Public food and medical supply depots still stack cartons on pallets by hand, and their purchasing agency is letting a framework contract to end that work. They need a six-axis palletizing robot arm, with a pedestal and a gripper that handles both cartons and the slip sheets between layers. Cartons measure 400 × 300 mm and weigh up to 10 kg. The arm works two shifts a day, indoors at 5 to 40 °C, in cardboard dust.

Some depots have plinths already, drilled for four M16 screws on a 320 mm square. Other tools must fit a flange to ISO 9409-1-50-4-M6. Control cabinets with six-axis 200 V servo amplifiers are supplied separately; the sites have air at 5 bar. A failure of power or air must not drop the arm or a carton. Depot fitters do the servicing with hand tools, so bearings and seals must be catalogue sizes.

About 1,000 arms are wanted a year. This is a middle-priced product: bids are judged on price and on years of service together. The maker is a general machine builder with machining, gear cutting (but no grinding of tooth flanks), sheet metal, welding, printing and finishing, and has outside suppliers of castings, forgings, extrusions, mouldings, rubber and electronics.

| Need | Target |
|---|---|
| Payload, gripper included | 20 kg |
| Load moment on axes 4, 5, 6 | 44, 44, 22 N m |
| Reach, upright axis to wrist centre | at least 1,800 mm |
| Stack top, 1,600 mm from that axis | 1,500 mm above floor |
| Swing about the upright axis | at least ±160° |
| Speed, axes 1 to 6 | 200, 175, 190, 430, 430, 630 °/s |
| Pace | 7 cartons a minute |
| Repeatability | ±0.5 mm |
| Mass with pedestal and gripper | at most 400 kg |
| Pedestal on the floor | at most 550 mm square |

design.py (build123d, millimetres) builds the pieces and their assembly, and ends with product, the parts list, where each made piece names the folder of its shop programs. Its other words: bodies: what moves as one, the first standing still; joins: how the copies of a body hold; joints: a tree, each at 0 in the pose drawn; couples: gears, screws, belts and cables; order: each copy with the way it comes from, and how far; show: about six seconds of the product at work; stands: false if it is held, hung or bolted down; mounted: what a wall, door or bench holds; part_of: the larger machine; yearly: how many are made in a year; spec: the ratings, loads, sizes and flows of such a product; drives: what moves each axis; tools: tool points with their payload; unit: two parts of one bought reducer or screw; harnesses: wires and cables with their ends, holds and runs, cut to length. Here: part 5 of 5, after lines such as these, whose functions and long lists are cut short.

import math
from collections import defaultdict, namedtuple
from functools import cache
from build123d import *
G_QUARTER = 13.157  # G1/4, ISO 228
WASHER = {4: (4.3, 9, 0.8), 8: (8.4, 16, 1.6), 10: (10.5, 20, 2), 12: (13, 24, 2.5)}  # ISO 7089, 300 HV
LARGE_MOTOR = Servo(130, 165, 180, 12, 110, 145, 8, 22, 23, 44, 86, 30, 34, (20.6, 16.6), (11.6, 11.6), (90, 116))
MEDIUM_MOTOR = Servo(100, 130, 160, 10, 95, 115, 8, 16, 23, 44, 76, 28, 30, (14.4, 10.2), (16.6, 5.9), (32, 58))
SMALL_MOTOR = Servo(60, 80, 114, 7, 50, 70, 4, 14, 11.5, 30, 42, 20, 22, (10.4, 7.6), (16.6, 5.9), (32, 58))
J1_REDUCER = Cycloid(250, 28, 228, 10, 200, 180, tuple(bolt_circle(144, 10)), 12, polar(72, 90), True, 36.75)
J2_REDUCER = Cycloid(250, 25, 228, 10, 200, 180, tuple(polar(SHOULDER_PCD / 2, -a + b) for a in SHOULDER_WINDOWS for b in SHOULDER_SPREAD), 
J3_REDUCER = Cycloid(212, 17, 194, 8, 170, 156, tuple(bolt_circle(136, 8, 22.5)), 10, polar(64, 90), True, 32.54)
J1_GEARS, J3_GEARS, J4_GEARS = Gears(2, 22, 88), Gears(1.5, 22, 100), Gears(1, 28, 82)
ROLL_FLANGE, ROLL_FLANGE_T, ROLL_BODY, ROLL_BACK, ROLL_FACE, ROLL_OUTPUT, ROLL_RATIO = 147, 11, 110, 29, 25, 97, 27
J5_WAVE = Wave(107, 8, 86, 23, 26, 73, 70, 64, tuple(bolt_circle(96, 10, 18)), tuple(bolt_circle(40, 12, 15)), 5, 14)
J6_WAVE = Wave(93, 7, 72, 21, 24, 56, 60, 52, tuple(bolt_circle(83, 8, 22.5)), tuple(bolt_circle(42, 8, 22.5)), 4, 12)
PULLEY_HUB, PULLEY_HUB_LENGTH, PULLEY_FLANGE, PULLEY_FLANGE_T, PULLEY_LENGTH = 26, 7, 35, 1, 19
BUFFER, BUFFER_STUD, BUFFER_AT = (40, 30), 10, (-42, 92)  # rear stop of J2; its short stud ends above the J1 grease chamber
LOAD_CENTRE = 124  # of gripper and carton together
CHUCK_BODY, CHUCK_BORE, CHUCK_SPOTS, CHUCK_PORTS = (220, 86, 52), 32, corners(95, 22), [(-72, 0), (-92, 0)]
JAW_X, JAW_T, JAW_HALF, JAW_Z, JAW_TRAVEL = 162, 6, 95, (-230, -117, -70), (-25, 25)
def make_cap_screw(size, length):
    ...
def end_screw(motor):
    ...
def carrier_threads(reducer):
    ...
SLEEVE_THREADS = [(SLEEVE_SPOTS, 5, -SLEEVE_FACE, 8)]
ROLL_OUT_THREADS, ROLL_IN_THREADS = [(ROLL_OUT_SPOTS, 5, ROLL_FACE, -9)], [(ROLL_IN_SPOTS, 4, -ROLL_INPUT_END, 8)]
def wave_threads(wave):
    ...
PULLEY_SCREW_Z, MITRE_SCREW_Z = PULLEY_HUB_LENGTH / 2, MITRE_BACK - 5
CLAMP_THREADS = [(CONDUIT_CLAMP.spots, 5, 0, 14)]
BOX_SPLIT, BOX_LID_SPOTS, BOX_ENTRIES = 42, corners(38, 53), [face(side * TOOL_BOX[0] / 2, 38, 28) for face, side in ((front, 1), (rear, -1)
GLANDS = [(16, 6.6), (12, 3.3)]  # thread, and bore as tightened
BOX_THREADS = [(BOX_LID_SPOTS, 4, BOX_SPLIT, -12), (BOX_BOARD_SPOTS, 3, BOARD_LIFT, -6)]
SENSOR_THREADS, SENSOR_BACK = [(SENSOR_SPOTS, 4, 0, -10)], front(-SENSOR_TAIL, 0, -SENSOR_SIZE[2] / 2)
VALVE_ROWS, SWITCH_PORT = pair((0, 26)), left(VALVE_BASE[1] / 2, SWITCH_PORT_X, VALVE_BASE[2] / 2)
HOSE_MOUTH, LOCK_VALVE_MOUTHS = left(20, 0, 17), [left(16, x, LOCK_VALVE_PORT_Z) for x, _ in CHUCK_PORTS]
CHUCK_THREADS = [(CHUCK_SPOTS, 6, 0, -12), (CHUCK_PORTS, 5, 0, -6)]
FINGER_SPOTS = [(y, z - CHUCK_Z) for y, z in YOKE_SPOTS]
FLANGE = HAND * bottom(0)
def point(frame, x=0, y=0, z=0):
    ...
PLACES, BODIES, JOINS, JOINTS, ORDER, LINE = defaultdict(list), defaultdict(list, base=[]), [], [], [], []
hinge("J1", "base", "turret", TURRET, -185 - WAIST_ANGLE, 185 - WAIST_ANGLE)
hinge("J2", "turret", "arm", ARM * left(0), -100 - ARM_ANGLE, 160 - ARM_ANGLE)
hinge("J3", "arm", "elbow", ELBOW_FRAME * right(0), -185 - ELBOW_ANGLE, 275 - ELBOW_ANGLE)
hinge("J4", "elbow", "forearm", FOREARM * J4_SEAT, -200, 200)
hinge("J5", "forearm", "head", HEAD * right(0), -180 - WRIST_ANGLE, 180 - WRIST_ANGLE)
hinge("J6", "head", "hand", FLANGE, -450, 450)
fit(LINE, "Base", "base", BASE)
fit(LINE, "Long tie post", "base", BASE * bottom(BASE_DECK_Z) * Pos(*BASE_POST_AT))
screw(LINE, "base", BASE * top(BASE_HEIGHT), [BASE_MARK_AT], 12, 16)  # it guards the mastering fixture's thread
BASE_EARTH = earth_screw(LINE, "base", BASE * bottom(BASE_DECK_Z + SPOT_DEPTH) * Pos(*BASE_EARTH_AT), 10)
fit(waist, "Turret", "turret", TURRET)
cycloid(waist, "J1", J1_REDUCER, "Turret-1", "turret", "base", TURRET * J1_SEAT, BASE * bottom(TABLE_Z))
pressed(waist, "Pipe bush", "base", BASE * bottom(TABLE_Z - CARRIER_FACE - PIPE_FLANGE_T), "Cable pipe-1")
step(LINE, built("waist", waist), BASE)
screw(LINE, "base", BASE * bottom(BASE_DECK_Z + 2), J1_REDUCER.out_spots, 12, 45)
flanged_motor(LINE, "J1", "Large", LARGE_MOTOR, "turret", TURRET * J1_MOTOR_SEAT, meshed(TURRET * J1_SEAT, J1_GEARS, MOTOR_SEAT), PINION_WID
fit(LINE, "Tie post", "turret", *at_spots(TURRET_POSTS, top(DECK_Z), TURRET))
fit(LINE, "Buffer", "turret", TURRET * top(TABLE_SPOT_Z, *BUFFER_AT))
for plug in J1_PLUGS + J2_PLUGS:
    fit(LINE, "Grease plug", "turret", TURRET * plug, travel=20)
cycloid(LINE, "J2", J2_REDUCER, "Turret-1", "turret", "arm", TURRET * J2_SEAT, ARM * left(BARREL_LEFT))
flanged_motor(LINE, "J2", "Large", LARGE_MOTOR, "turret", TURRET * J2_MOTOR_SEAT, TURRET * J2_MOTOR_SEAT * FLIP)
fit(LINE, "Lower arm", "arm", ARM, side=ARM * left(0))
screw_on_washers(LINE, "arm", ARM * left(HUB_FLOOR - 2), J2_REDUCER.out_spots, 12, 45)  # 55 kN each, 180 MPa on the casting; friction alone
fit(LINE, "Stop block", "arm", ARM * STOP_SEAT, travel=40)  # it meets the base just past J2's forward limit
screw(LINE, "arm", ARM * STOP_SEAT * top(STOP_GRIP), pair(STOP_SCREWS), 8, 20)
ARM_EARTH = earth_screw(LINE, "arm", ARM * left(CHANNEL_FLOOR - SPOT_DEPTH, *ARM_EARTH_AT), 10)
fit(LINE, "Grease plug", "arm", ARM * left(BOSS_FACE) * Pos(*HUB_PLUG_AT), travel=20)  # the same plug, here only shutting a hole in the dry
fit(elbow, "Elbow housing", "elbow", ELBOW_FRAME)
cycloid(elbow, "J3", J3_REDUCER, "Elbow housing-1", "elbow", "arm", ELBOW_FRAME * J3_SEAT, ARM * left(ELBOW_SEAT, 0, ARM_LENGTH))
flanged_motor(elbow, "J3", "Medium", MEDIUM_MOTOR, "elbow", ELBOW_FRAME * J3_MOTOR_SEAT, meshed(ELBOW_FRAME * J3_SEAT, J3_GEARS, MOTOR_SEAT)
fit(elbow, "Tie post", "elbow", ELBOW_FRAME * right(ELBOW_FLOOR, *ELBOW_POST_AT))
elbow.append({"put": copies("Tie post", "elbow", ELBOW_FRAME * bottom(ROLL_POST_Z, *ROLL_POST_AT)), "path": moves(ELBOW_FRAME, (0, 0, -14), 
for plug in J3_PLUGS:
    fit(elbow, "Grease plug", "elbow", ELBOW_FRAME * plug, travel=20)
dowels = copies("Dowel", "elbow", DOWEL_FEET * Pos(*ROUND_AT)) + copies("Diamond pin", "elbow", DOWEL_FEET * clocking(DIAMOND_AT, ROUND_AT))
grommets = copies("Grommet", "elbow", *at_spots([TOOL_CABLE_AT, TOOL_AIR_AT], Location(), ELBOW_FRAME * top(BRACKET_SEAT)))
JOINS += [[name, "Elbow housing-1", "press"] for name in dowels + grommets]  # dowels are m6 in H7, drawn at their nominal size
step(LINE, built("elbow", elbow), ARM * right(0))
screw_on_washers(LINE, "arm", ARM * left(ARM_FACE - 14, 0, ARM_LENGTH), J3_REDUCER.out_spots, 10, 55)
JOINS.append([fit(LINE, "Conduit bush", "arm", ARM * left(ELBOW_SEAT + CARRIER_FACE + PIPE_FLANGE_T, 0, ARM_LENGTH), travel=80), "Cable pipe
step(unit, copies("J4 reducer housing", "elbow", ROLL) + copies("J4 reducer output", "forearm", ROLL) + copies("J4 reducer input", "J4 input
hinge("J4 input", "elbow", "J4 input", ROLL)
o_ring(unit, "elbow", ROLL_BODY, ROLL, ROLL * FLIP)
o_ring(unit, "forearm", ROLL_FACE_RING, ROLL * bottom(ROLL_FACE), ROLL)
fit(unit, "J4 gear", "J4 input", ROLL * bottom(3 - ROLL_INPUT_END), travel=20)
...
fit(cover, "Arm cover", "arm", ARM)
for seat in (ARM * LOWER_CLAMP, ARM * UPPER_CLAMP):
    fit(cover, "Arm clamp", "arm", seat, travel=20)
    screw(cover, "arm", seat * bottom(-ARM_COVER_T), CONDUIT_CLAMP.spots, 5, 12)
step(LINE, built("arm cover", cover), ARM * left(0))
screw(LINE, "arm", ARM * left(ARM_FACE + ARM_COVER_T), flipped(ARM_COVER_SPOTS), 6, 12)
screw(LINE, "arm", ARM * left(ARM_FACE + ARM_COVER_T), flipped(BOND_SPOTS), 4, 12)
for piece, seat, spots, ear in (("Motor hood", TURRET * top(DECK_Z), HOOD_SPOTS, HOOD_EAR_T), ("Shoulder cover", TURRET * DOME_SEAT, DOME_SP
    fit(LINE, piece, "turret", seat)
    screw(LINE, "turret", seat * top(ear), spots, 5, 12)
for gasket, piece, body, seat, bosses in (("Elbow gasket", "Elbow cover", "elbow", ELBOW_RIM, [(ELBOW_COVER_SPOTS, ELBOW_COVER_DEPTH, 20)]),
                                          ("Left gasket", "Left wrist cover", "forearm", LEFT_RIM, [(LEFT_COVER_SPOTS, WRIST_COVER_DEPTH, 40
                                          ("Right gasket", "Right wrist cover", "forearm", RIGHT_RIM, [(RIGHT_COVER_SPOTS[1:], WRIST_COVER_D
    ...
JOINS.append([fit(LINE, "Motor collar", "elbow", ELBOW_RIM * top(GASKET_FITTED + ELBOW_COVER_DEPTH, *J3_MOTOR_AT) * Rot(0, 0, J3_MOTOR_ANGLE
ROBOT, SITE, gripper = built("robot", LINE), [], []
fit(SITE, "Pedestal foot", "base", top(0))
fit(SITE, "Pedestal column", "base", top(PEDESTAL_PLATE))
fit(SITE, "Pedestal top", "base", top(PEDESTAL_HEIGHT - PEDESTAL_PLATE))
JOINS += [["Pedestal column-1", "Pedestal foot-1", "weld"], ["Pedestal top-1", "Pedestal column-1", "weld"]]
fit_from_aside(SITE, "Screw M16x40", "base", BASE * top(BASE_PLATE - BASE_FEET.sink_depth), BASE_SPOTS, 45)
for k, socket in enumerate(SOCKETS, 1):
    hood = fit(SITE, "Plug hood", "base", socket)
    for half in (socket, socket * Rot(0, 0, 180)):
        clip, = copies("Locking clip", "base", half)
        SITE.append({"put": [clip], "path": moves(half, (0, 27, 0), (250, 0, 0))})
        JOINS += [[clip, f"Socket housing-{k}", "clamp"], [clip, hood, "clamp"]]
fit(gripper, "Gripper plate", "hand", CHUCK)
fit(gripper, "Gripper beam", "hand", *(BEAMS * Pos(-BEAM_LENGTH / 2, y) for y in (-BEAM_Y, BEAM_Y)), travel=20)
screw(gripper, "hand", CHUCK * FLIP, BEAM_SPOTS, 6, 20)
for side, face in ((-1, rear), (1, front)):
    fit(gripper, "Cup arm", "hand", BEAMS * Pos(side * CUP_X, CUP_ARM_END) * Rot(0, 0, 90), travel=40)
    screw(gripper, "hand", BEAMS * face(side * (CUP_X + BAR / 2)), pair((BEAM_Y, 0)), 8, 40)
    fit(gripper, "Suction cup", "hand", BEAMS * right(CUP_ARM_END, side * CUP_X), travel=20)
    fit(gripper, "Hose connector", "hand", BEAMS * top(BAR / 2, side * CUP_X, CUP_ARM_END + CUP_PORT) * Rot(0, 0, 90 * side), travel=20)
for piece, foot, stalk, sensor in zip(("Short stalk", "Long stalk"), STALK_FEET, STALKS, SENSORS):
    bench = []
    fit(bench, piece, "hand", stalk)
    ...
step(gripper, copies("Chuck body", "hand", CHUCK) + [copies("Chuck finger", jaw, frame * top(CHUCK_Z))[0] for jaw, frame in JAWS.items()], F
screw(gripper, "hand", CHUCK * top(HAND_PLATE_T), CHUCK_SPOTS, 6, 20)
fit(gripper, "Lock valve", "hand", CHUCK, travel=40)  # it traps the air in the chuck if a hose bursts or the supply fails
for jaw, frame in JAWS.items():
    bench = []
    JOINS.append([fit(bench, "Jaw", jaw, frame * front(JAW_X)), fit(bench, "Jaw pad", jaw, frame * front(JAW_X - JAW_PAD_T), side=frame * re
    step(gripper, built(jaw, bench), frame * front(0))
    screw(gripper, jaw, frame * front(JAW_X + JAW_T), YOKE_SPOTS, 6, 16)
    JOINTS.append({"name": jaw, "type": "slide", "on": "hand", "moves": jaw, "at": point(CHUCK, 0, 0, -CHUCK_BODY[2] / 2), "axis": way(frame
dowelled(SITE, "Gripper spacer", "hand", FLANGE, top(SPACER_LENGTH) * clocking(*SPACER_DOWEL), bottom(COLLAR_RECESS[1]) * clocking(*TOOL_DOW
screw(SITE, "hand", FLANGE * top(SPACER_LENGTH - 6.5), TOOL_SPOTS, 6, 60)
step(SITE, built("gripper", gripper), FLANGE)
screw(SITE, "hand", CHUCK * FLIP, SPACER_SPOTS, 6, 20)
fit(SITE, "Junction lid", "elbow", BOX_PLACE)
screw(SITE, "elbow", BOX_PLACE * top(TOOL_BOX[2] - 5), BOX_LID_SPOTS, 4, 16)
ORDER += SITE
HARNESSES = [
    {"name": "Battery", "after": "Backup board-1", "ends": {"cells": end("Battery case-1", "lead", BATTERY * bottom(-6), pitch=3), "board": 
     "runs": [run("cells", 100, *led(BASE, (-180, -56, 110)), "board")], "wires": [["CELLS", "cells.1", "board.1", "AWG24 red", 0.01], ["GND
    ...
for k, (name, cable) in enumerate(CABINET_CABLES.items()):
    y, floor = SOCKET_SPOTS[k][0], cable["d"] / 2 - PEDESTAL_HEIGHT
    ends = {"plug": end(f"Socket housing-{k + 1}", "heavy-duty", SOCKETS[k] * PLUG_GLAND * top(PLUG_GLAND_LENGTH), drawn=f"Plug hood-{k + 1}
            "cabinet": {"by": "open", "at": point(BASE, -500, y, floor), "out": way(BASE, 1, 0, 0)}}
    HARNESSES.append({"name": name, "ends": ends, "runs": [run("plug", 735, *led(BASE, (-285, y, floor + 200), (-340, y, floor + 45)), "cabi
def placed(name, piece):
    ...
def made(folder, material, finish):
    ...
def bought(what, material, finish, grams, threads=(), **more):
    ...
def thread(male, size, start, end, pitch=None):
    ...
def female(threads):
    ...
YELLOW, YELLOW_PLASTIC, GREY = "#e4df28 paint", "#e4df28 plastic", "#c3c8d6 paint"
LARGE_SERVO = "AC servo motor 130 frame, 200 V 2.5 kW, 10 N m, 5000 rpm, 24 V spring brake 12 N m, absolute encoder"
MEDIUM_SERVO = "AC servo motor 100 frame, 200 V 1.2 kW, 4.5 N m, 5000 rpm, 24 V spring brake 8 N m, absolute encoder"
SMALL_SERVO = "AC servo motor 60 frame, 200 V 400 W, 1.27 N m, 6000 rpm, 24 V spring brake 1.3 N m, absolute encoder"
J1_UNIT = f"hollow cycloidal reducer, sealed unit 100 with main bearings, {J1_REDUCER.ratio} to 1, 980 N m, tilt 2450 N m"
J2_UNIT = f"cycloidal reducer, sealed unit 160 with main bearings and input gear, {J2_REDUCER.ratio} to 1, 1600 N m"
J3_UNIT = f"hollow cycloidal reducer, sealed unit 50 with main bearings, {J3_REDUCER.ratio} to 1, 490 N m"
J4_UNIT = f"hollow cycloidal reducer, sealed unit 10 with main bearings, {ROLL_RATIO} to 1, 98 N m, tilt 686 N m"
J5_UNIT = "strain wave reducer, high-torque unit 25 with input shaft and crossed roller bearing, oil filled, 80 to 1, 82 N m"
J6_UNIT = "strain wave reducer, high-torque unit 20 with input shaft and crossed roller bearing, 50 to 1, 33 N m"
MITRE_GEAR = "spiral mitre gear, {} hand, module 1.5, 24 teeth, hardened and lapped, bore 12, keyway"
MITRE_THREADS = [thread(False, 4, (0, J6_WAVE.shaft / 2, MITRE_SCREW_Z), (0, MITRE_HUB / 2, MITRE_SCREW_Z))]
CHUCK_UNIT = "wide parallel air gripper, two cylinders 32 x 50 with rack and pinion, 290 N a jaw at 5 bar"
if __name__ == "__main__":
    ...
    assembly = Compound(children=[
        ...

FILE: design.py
        *placed("Screw M8x80", make_cap_screw(8, 80)),  # Screw M8x80
        *placed("Screw M10x25", make_cap_screw(10, 25)),  # Screw M10x25
        *placed("Screw M10x30", make_cap_screw(10, 30)),  # Screw M10x30
        *placed("Screw M10x55", make_cap_screw(10, 55)),  # Screw M10x55
        *placed("Screw M12x16", make_cap_screw(12, 16)),  # Screw M12x16
        *placed("Screw M12x45", make_cap_screw(12, 45)),  # Screw M12x45
        *placed("Screw M16x40", make_cap_screw(16, 40)),  # Screw M16x40
    ])

product = {
    "name": "Six-axis palletizing robot arm",
    "yearly": 1000,
    "pieces": {
        "Pedestal foot": made("pedestal_foot", "mild steel S235", GREY),
        "Pedestal column": made("pedestal_column", "mild steel S235", GREY),
        "Pedestal top": made("pedestal_top", "mild steel S235", GREY),
        "Base": made("base", "cast iron", YELLOW),
        "Turret": made("turret", "ductile iron", YELLOW),
        "Lower arm": made("lower_arm", "aluminium A356", YELLOW),
        "Elbow housing": made("elbow_housing", "aluminium A356", YELLOW),
        "J4 gear case": made("j4_gear_case", "aluminium A356", YELLOW),
        "Forearm": made("forearm", "aluminium A356", YELLOW),
        "Wrist head": made("wrist_head", "aluminium A356", YELLOW),
        "Motor hood": made("motor_hood", "PC-ABS V0", YELLOW_PLASTIC),
        "Shoulder cover": made("shoulder_cover", "PC-ABS V0", YELLOW_PLASTIC),
        "Elbow cover": made("elbow_cover", "PC-ABS V0", YELLOW_PLASTIC),
        "Left wrist cover": made("left_wrist_cover", "PC-ABS V0", YELLOW_PLASTIC),
        "Right wrist cover": made("right_wrist_cover", "PC-ABS V0", YELLOW_PLASTIC),
        "J1 centre gear": made("j1_centre_gear", "alloy steel 42CrMo4", "steel"),
        "J3 centre gear": made("j3_centre_gear", "alloy steel 42CrMo4", "steel"),
        "J4 gear": made("j4_gear", "alloy steel 42CrMo4", "steel"),
        "J1 pinion": made("j1_pinion", "alloy steel 42CrMo4", "steel"),
        "J3 pinion": made("j3_pinion", "alloy steel 42CrMo4", "steel"),
        "J4 pinion": made("j4_pinion", "alloy steel 42CrMo4", "steel"),
        "Cable pipe": made("cable_pipe", "steel C45", "blackened steel"),
        "J4 pipe": made("j4_pipe", "steel C45", "blackened steel"),
        "Forearm adapter": made("forearm_adapter", "aluminium 6061-T6", YELLOW),
        "Cartridge": made("cartridge", "steel C45", "blackened steel"),
        "Cross shaft": made("cross_shaft", "steel C45", "blackened steel"),
        "Tool flange": made("tool_flange", "steel C45", "blackened steel"),
        "Connector plate": made("connector_plate", "mild steel S235", YELLOW),
        "Motor plate": made("motor_plate", "mild steel S235", "zinc steel"),
        "Arm cover": made("arm_cover", "mild steel S235", YELLOW),
        "Valve bracket": made("valve_bracket", "mild steel S235", "#e8b010 paint"),
        "Gripper spacer": made("gripper_spacer", "aluminium 6061-T6", "aluminium"),
        "Gripper plate": made("gripper_plate", "aluminium 6061-T6", "aluminium"),
        "Gripper beam": made("gripper_beam", "aluminium 6061-T6", "aluminium"),
        "Cup arm": made("cup_arm", "aluminium 6061-T6", "aluminium"),
        "Jaw": made("jaw", "aluminium 6061-T6", "aluminium"),
        "Jaw pad": made("jaw_pad", "rubber NBR", "black rubber"),
        "Short stalk": made("short_stalk", "aluminium 5052-H32", "aluminium"),
        "Long stalk": made("long_stalk", "aluminium 5052-H32", "aluminium"),
        "Left gasket": made("left_gasket", "foam", "black rubber"),
        "Right gasket": made("right_gasket", "foam", "black rubber"),
        "Elbow gasket": made("elbow_gasket", "foam", "black rubber"),
        "Motor collar": made("motor_collar", "foam", "black rubber"),
        "Backup board": made("backup_board", "FR4", "green plastic"),
        "Tool board": made("tool_board", "FR4", "green plastic"),
        "Large motor frame": bought(LARGE_SERVO, "aluminium", "black paint", 2000),
        "Large motor stator": bought(LARGE_SERVO, "copper", "copper", 4000),
        "Large motor rotor": bought(LARGE_SERVO, "steel", "steel", 2000, female([([(0, 0)], end_screw(LARGE_MOTOR), LARGE_MOTOR.tip, -14)])),
        "Large motor brake": bought(LARGE_SERVO, "steel", "dark grey paint", 1700),
        "Large motor encoder": bought(LARGE_SERVO, "PBT", "#c8201c plastic", 300),
        "Medium motor frame": bought(MEDIUM_SERVO, "aluminium", "black paint", 1100),
        "Medium motor stator": bought(MEDIUM_SERVO, "copper", "copper", 2100),
        "Medium motor rotor": bought(MEDIUM_SERVO, "steel", "steel", 1000, female([([(0, 0)], end_screw(MEDIUM_MOTOR), MEDIUM_MOTOR.tip, -14)])),
        "Medium motor brake": bought(MEDIUM_SERVO, "steel", "dark grey paint", 900),
        "Medium motor encoder": bought(MEDIUM_SERVO, "PBT", "#c8201c plastic", 200),
        "Small motor frame": bought(SMALL_SERVO, "aluminium", "black paint", 330),
        "Small motor stator": bought(SMALL_SERVO, "copper", "copper", 560),
        "Small motor rotor": bought(SMALL_SERVO, "steel", "steel", 300, female([([(0, 0)], end_screw(SMALL_MOTOR), SMALL_MOTOR.tip, -14)])),
        "Small motor brake": bought(SMALL_SERVO, "steel", "dark grey paint", 330),
        "Small motor encoder": bought(SMALL_SERVO, "PBT", "#c8201c plastic", 80),
        "J1 reducer case": bought(J1_UNIT, "alloy steel", "blackened steel", 7000),
        "J1 reducer carrier": bought(J1_UNIT, "alloy steel", "blackened steel", 10500, female(carrier_threads(J1_REDUCER))),
        "J1 reducer input": bought(J1_UNIT, "alloy steel", "steel", 900, female(SLEEVE_THREADS)),
        "J2 reducer case": bought(J2_UNIT, "alloy steel", "blackened steel", 9700),
        "J2 reducer carrier": bought(J2_UNIT, "alloy steel", "blackened steel", 12000, female(carrier_threads(J2_REDUCER))),
        "J2 reducer input": bought(J2_UNIT, "alloy steel", "steel", 400),
        "J3 reducer case": bought(J3_UNIT, "alloy steel", "blackened steel", 4600),
        "J3 reducer carrier": bought(J3_UNIT, "alloy steel", "blackened steel", 7800, female(carrier_threads(J3_REDUCER))),
        "J3 reducer input": bought(J3_UNIT, "alloy steel", "steel", 900, female(SLEEVE_THREADS)),
        "J4 reducer housing": bought(J4_UNIT, "alloy steel", "blackened steel", 1800),
        "J4 reducer output": bought(J4_UNIT, "alloy steel", "blackened steel", 2300, female(ROLL_OUT_THREADS)),
        "J4 reducer input": bought(J4_UNIT, "alloy steel", "steel", 330, female(ROLL_IN_THREADS)),
        "J5 reducer housing": bought(J5_UNIT, "alloy steel", "blackened steel", 880),
        "J5 reducer output": bought(J5_UNIT, "bearing steel", "steel", 540, female(wave_threads(J5_WAVE))),
        "J5 reducer input": bought(J5_UNIT, "alloy steel", "steel", 240),
        "J6 reducer housing": bought(J6_UNIT, "alloy steel", "blackened steel", 620),
        "J6 reducer output": bought(J6_UNIT, "bearing steel", "steel", 250, female(wave_threads(J6_WAVE))),
        "J6 reducer input": bought(J6_UNIT, "alloy steel", "steel", 150),
        "Gear bearing inner ring": bought("thin section bearing 60 x 78 x 10, radial, clearance C4, 11.4 kN", "bearing steel", "steel", 40),
        "Gear bearing outer ring": bought("thin section bearing 60 x 78 x 10, radial, clearance C4, 11.4 kN", "bearing steel", "steel", 65),
        "Head bearing inner ring": bought("thin section bearing 40 x 52 x 7, radial, sealed, 3.4 kN", "bearing steel", "steel", 12),
        "Head bearing outer ring": bought("thin section bearing 40 x 52 x 7, radial, sealed, 3.4 kN", "bearing steel", "steel", 20),
        "Shaft bearing inner ring": bought("ball bearing 6901, 12 x 24 x 6, clearance C4", "bearing steel", "steel", 4),
        "Shaft bearing outer ring": bought("ball bearing 6901, 12 x 24 x 6, clearance C4", "bearing steel", "steel", 7),
        "Pulley bearing inner ring": bought("ball bearing 6202, 15 x 35 x 11, clearance C4, shielded and greased", "bearing steel", "steel", 17),
        "Pulley bearing outer ring": bought("ball bearing 6202, 15 x 35 x 11, clearance C4, shielded and greased", "bearing steel", "steel", 28),
        "Pipe seal": bought("rotary shaft seal 58 x 80 x 8, type A, nbr", "rubber", "black rubber", 34),
        "J4 seal": bought("rotary shaft seal 30 x 47 x 7, type A, nbr", "rubber", "black rubber", 16),
        "Head seal": bought("rotary shaft seal 42 x 52 x 4, type A, nbr", "rubber", "black rubber", 5),
        "Shaft seal": bought("rotary shaft seal 18 x 30 x 7, type A, fkm", "rubber", "black rubber", 7),
        "O-ring 204": {"bought": "ORING 204x3"},
        "O-ring 174": {"bought": "ORING 174x3"},
        "O-ring 110": {"bought": "ORING 110x1.5"},
        "O-ring 95": {"bought": "ORING 95x1.5"},
        "O-ring 63": {"bought": "ORING 63x1.5"},
        "O-ring 60": {"bought": "ORING 60x1.5"},
        "O-ring 50": {"bought": "ORING 50x1.5"},
        "Pulley": bought("timing pulley HTD 5M, 20 teeth, 9 mm belt, bore 14, keyway", "aluminium", "aluminium", 24, [thread(False, 4, (0, SMALL_MOTOR.shaft / 2, PULLEY_SCREW_Z), (0, PULLEY_HUB / 2, PULLEY_SCREW_Z))]),
        "J5 belt": bought("timing belt round-tooth 5 mm, 9 wide, endless, 415 long, 83 teeth", "rubber", "black rubber", 13, flexible=True),
        "J6 belt": bought("timing belt round-tooth 5 mm, 9 wide, endless, 575 long, 115 teeth", "rubber", "black rubber", 18, flexible=True),
        "Mitre gear": bought(MITRE_GEAR.format("right"), "steel", "steel", 75, MITRE_THREADS),
        "Left-hand mitre gear": bought(MITRE_GEAR.format("left"), "steel", "steel", 75, MITRE_THREADS),
        "Mitre shim": bought("ground shim ring 12.1 x 15 x 2, from a set in steps of 0.05", "steel", "steel", 1),
        "Key": bought("parallel key DIN 6885 A 4 x 4 x 12", "steel", "steel", 1.4),
        "Pulley key": bought("parallel key DIN 6885 A 5 x 5 x 12", "steel", "steel", 2.1),
        "Set screw": {"bought": "ISO4026 M4x6"},
        "Grease plug": {"bought": "ISO4026 M10x10", "finish": "blackened steel"},
        "Dowel": {"bought": "ISO2338 6x16"},
        "Diamond pin": bought("hardened diamond locating pin 6 x 16 with collar 8 x 2, shank m6, head f7", "steel", "steel", 3.3),
        "Carrier dowel": bought("hardened diamond locating pin 10 x 30, shank m6, head f7", "steel", "steel", 14.8),
        "Washer M4": bought("shaft end disc 4.3 x 20 x 2.5, hardened", "steel", "zinc steel", 5.9),
        "Washer M6": bought("shaft end disc 6.4 x 28 x 4, hardened", "steel", "zinc steel", 18),
        **{f"Plain washer M{size}": {"bought": f"ISO7089 M{size}", "finish": "blackened steel"} for size in WASHER},
        "Spacer sleeve": bought("spacer sleeve 6.4 x 12 x 22", "steel", "zinc steel", 14),
        "Tie post": bought("hexagon standoff M6 x 70, male-female", "steel", "zinc steel", 45, [thread(True, 6, (0, 0, 0), (0, 0, -9)), thread(False, 6, (0, 0, 70), (0, 0, 58))]),
        "Long tie post": bought("hexagon standoff M6 x 160, male-female", "steel", "zinc steel", 105, [thread(True, 6, (0, 0, 0), (0, 0, -9)), thread(False, 6, (0, 0, 160), (0, 0, 148))]),
        "Standoff": bought("hexagon standoff M3 x 8, male-female", "steel", "zinc steel", 1.6, [thread(True, 3, (0, 0, 0), (0, 0, -4)), thread(False, 3, (0, 0, 8), (0, 0, 2))]),
        "Buffer": bought("rubber buffer 40 x 30, 70 Shore A, with stud M8 x 10", "rubber", "black rubber", 65, [thread(True, 8, (0, 0, 0), (0, 0, -BUFFER_STUD))]),
        "Stop block": bought("urethane rubber buffer rail 96 x 40 x 22, 90 Shore A, bonded to a steel foot", "rubber", "#e4df28 rubber", 270),
        "Grommet": bought("push-in rubber grommet 16 x 20", "rubber", "black rubber", 2),
        "Conduit bush": bought("push-in rubber bush 42 x 51 for conduit, slit", "rubber", "black rubber", 42),
        "Pipe bush": bought("push-in bell-mouth bush 49 x 51", "PA6", "black plastic", 7),
        "J4 pipe bush": bought("push-in bell-mouth bush 23 x 25", "PA6", "black plastic", 4),
        "Turret clamp": bought("split conduit clamp, bolted through", "PA6", "white plastic", 55),
        "Arm clamp": bought("split conduit clamp with M5 inserts", "PA6", "black plastic", 58, female(CLAMP_THREADS)),
        "Hose clamp": bought("split hose clamp DIN 3015, size 2, bore 17", "PP", "black plastic", 25),
        "Locking clip": bought("locking clip for heavy-duty housing 10B", "stainless steel", "stainless steel", 30),
        "Socket housing": bought("heavy-duty bulkhead housing 10B", "aluminium", "#9a9aa2 paint", 110),
        "Socket insert": bought("heavy-duty modular socket insert 10B, crimp contacts, 250 V, 16 A for the two large motors and 10 A for the rest", "PC", "light grey plastic", 80),
        "Plug hood": bought("heavy-duty plug 10B, side entry, with insert and gland", "aluminium", "#9a9aa2 paint", 260),
        "Battery case": bought("panel battery case for 4 x AA in series, 6 V, with contacts and leads", "ABS", "black plastic", 55),
        "Battery lid": bought("lid for panel battery case", "ABS", "black plastic", 20),
        "Contact spring": bought("battery contact spring, nickel plated, 9 free, 5 fitted", "spring steel", "nickel", 0.6),
        "Cell": {"bought": "CELL AA"},
        "Air inlet": bought("push-in bulkhead union M14 x 1, 6 mm tube, 10 bar", "brass", "nickel", 28, [thread(True, 14, (0, 0, 0), (0, 0, 19), 1)]),
        "Contact washer": bought("serrated contact washer for M5, NF E 25-511, zinc plated", "steel", "steel", 0.5),
        "Earth nut": {"bought": "ISO4032 M5"},
        "Air inlet nut": bought("panel nut M14 x 1", "brass", "nickel", 3, [thread(False, 14, (0, 0, 0), (0, 0, 4), 1)]),
        "Junction box": bought("junction box 120 x 90 x 54 with brass inserts", "ABS", "white plastic", 150, [*female(BOX_THREADS), *(thread(False, size, point(entry), point(entry, z=-3), 1.5) for entry, (size, _) in zip(BOX_ENTRIES, GLANDS))]),
        "Cable gland": bought("strain-relief gland with multi-hole seal, M16 x 1.5", "PA6", "black plastic", 7, [thread(True, 16, (0, 0, 0), (0, 0, -6), 1.5)]),
        "Switch gland": bought("strain-relief gland, M12 x 1.5", "PA6", "black plastic", 4, [thread(True, 12, (0, 0, 0), (0, 0, -6), 1.5)]),
        "Junction lid": bought("lid for junction box 120 x 90", "ABS", "white plastic", 50),
        "Valve terminal": bought("pneumatic valve terminal: 5/2 solenoid valve and two-way vacuum ejector, 24 V DC 2 x 1.5 W, push-in ports 6 mm", "aluminium", "aluminium", 620, [thread(False, 5, point(SWITCH_PORT), point(SWITCH_PORT, z=-6))]),
        "Valve coil": bought("pneumatic valve terminal: 5/2 solenoid valve and two-way vacuum ejector, 24 V DC 2 x 1.5 W, push-in ports 6 mm", "PA6", "black plastic", 70),
        "Valve cap": bought("pneumatic valve terminal: 5/2 solenoid valve and two-way vacuum ejector, 24 V DC 2 x 1.5 W, push-in ports 6 mm", "PA6", "black plastic", 12),
        "Pressure switch": bought("air pressure switch, stud M5, set to 4.5 bar, 24 V PNP, with lead", "brass", "nickel", 25, [thread(True, 5, (0, 0, 0), (0, 0, -4))]),
        "Lock valve": bought("double pilot-operated air check valve, hollow screws M5, for 6 mm hose, 10 bar", "aluminium", "aluminium", 65, [thread(True, 5, (*port, 0), (*port, -4)) for port in CHUCK_PORTS]),
        "Hose connector": bought("swivel elbow air hose connector, stud M5, for 6 mm hose, 10 bar", "brass", "nickel", 8, [thread(True, 5, (0, 0, 0), (0, 0, -4))]),
        "Suction cup": bought("flat vacuum cup 100, NBR, with G1/4 stem and its sealing ring", "rubber", "black rubber", 70, [thread(True, G_QUARTER, (0, 0, 0), (0, 0, -9))]),
        "Chuck body": bought(CHUCK_UNIT, "aluminium", "aluminium", 2100, female(CHUCK_THREADS)),
        "Chuck finger": bought(CHUCK_UNIT, "steel", "steel", 450, [thread(False, 6, (JAW_X, y, z), (JAW_X - 14, y, z)) for y, z in FINGER_SPOTS]),
        "Sensor": bought("photoelectric sensor, diffuse, 24 V PNP, with lead", "PBT", "#d5dc2a plastic", 55, female(SENSOR_THREADS)),
        "Sensor lens": bought("photoelectric sensor, diffuse, 24 V PNP, with lead", "PC", "black plastic", 8),

        **{name: {"bought": name.replace("Screw", "ISO4762"), "finish": "blackened steel"} for name in PLACES if name.startswith("Screw")},
    },
    "bodies": dict(BODIES),
    "joins": JOINS,
    "joints": JOINTS,
    "couples": [
        {"follows": "J1 centre gear", "drive": "J1", "ratio": J1_REDUCER.ratio, "between": ["J1 reducer input-1", "J1 reducer carrier-1"], "unit": True},
        {"follows": "J1 motor", "drive": "J1 centre gear", "ratio": -J1_GEARS.wheel / J1_GEARS.pinion, "between": ["J1 pinion-1", "J1 centre gear-1"]},
        {"follows": "J2 motor", "drive": "J2", "ratio": J2_REDUCER.ratio, "between": ["J2 reducer input-1", "J2 reducer carrier-1"], "unit": True},
        {"follows": "J3 centre gear", "drive": "J3", "ratio": J3_REDUCER.ratio, "between": ["J3 reducer input-1", "J3 reducer carrier-1"], "unit": True},
        {"follows": "J3 motor", "drive": "J3 centre gear", "ratio": -J3_GEARS.wheel / J3_GEARS.pinion, "between": ["J3 pinion-1", "J3 centre gear-1"]},
        {"follows": "J4 input", "drive": "J4", "ratio": ROLL_RATIO, "between": ["J4 reducer input-1", "J4 reducer output-1"], "unit": True},
        {"follows": "J4 motor", "drive": "J4 input", "ratio": -J4_GEARS.wheel / J4_GEARS.pinion, "between": ["J4 pinion-1", "J4 gear-1"]},
        {"follows": "J5 input", "drive": "J5", "ratio": -80, "between": ["J5 reducer input-1", "J5 reducer output-1"], "unit": True},
        {"follows": "J5 motor", "drive": "J5 input", "between": ["Pulley-3", "Pulley-1"], "belt": "J5 belt-1"},
        {"follows": "J6 input", "drive": "J6", "ratio": -50, "between": ["J6 reducer input-1", "J6 reducer output-1"], "unit": True},
        {"follows": "cross shaft", "drive": "J6 input", "ratio": -1, "between": ["Mitre gear-1", "Left-hand mitre gear-1"]},
        {"follows": "J6 motor", "drive": "cross shaft", "between": ["Pulley-4", "Pulley-2"], "belt": "J6 belt-1"},
        {"follows": "left jaw", "drive": "right jaw", "ratio": 1, "between": ["Chuck finger-2", "Chuck finger-1"], "unit": True},
    ],
    # Rated: the lesser of the reducer's rating and motor x ratio x efficiency (0.8 to 0.85 cycloidal, 0.7 strain wave).
    # Gripper and carton, 20 kg together, and the links ask up to 415 N m of J3 and 45 N m of J5 at rest.
    # At full reach and load the controller takes 0.6 s to bring J2 to speed and 0.4 s for J3, which keeps the J1 and J4 units within their tilt
    "drives": [
        {"joint": "J1", "by": ["Large motor stator-1", "Large motor rotor-1"], "rated": 980, "peak": 2450, "speed": 200, "brake": True},
        {"joint": "J2", "by": ["Large motor stator-2", "Large motor rotor-2"], "rated": 1320, "peak": 3300, "speed": 175, "brake": True},
        {"joint": "J3", "by": ["Medium motor stator-1", "Medium motor rotor-1"], "rated": 490, "peak": 1225, "speed": 190, "brake": True},
        {"joint": "J4", "by": ["Small motor stator-1", "Small motor rotor-1"], "rated": 80, "peak": 240, "speed": 430, "brake": True},
        {"joint": "J5", "by": ["Small motor stator-2", "Small motor rotor-2"], "rated": 71, "peak": 150, "speed": 430, "brake": True},
        {"joint": "J6", "by": ["Small motor stator-3", "Small motor rotor-3"], "rated": 33, "peak": 73, "speed": 630, "brake": True, "with": "J5"},
        {"joint": "right jaw", "by": ["Chuck body-1", "Chuck finger-1"], "rated": 290, "peak": 345, "speed": 200},
    ],
    "tools": [{"on": "Tool flange-1", "at": point(FLANGE, z=LOAD_CENTRE), "payload_kg": 20}],  # the gripper is part of these 20 kg, which leaves 10 for the carton
    "harnesses": HARNESSES,
    "order": ORDER,
    "show": [
        {"move": {"right jaw": -20}, "seconds": 0.4},
        {"move": {"J2": -6, "J3": 18, "J5": -24}, "seconds": 0.8},
        {"move": {"J1": -75, "J6": 90}, "seconds": 1.1},
        {"move": {"J2": 42, "J3": 30, "J5": 12}, "seconds": 1.0},
        {"move": {"right jaw": 20}, "seconds": 0.4},
        {"move": {"J1": -40, "J2": 5, "J3": 30, "J4": 90, "J5": 55, "J6": 0}, "seconds": 1.3},
        {"move": {"J1": 0, "J2": 0, "J3": 0, "J4": 0, "J5": 0, "right jaw": 0}, "seconds": 1.3},
    ],
    "stands": False,
    "mounted": ["Pedestal foot-1"],
    "part_of": "palletizing cell",
    "spec": {
        "grams": 340000,
        "mates": [["Tool flange-1", "PCD 50"], ["Base-1", "holes 320"]],
        "loads": [{"on": "Tool flange-1", "newtons": 200, "way": [0, 0, -1], "at": point(FLANGE)}, *({"joint": axis, "newton_metres": moment} for axis, moment in (("J4", 44), ("J5", 44), ("J6", 22)))],
        # The cups' passages carry a vacuum of this much
        "flows": [{"of": "air", "bar": 0.8, "in": point(connector * HOSE_MOUTH, z=-2), "out": point(cup, z=22), "bore": 2} for connector, cup in zip(PLACES["Hose connector"], PLACES["Suction cup"])],
    },
}
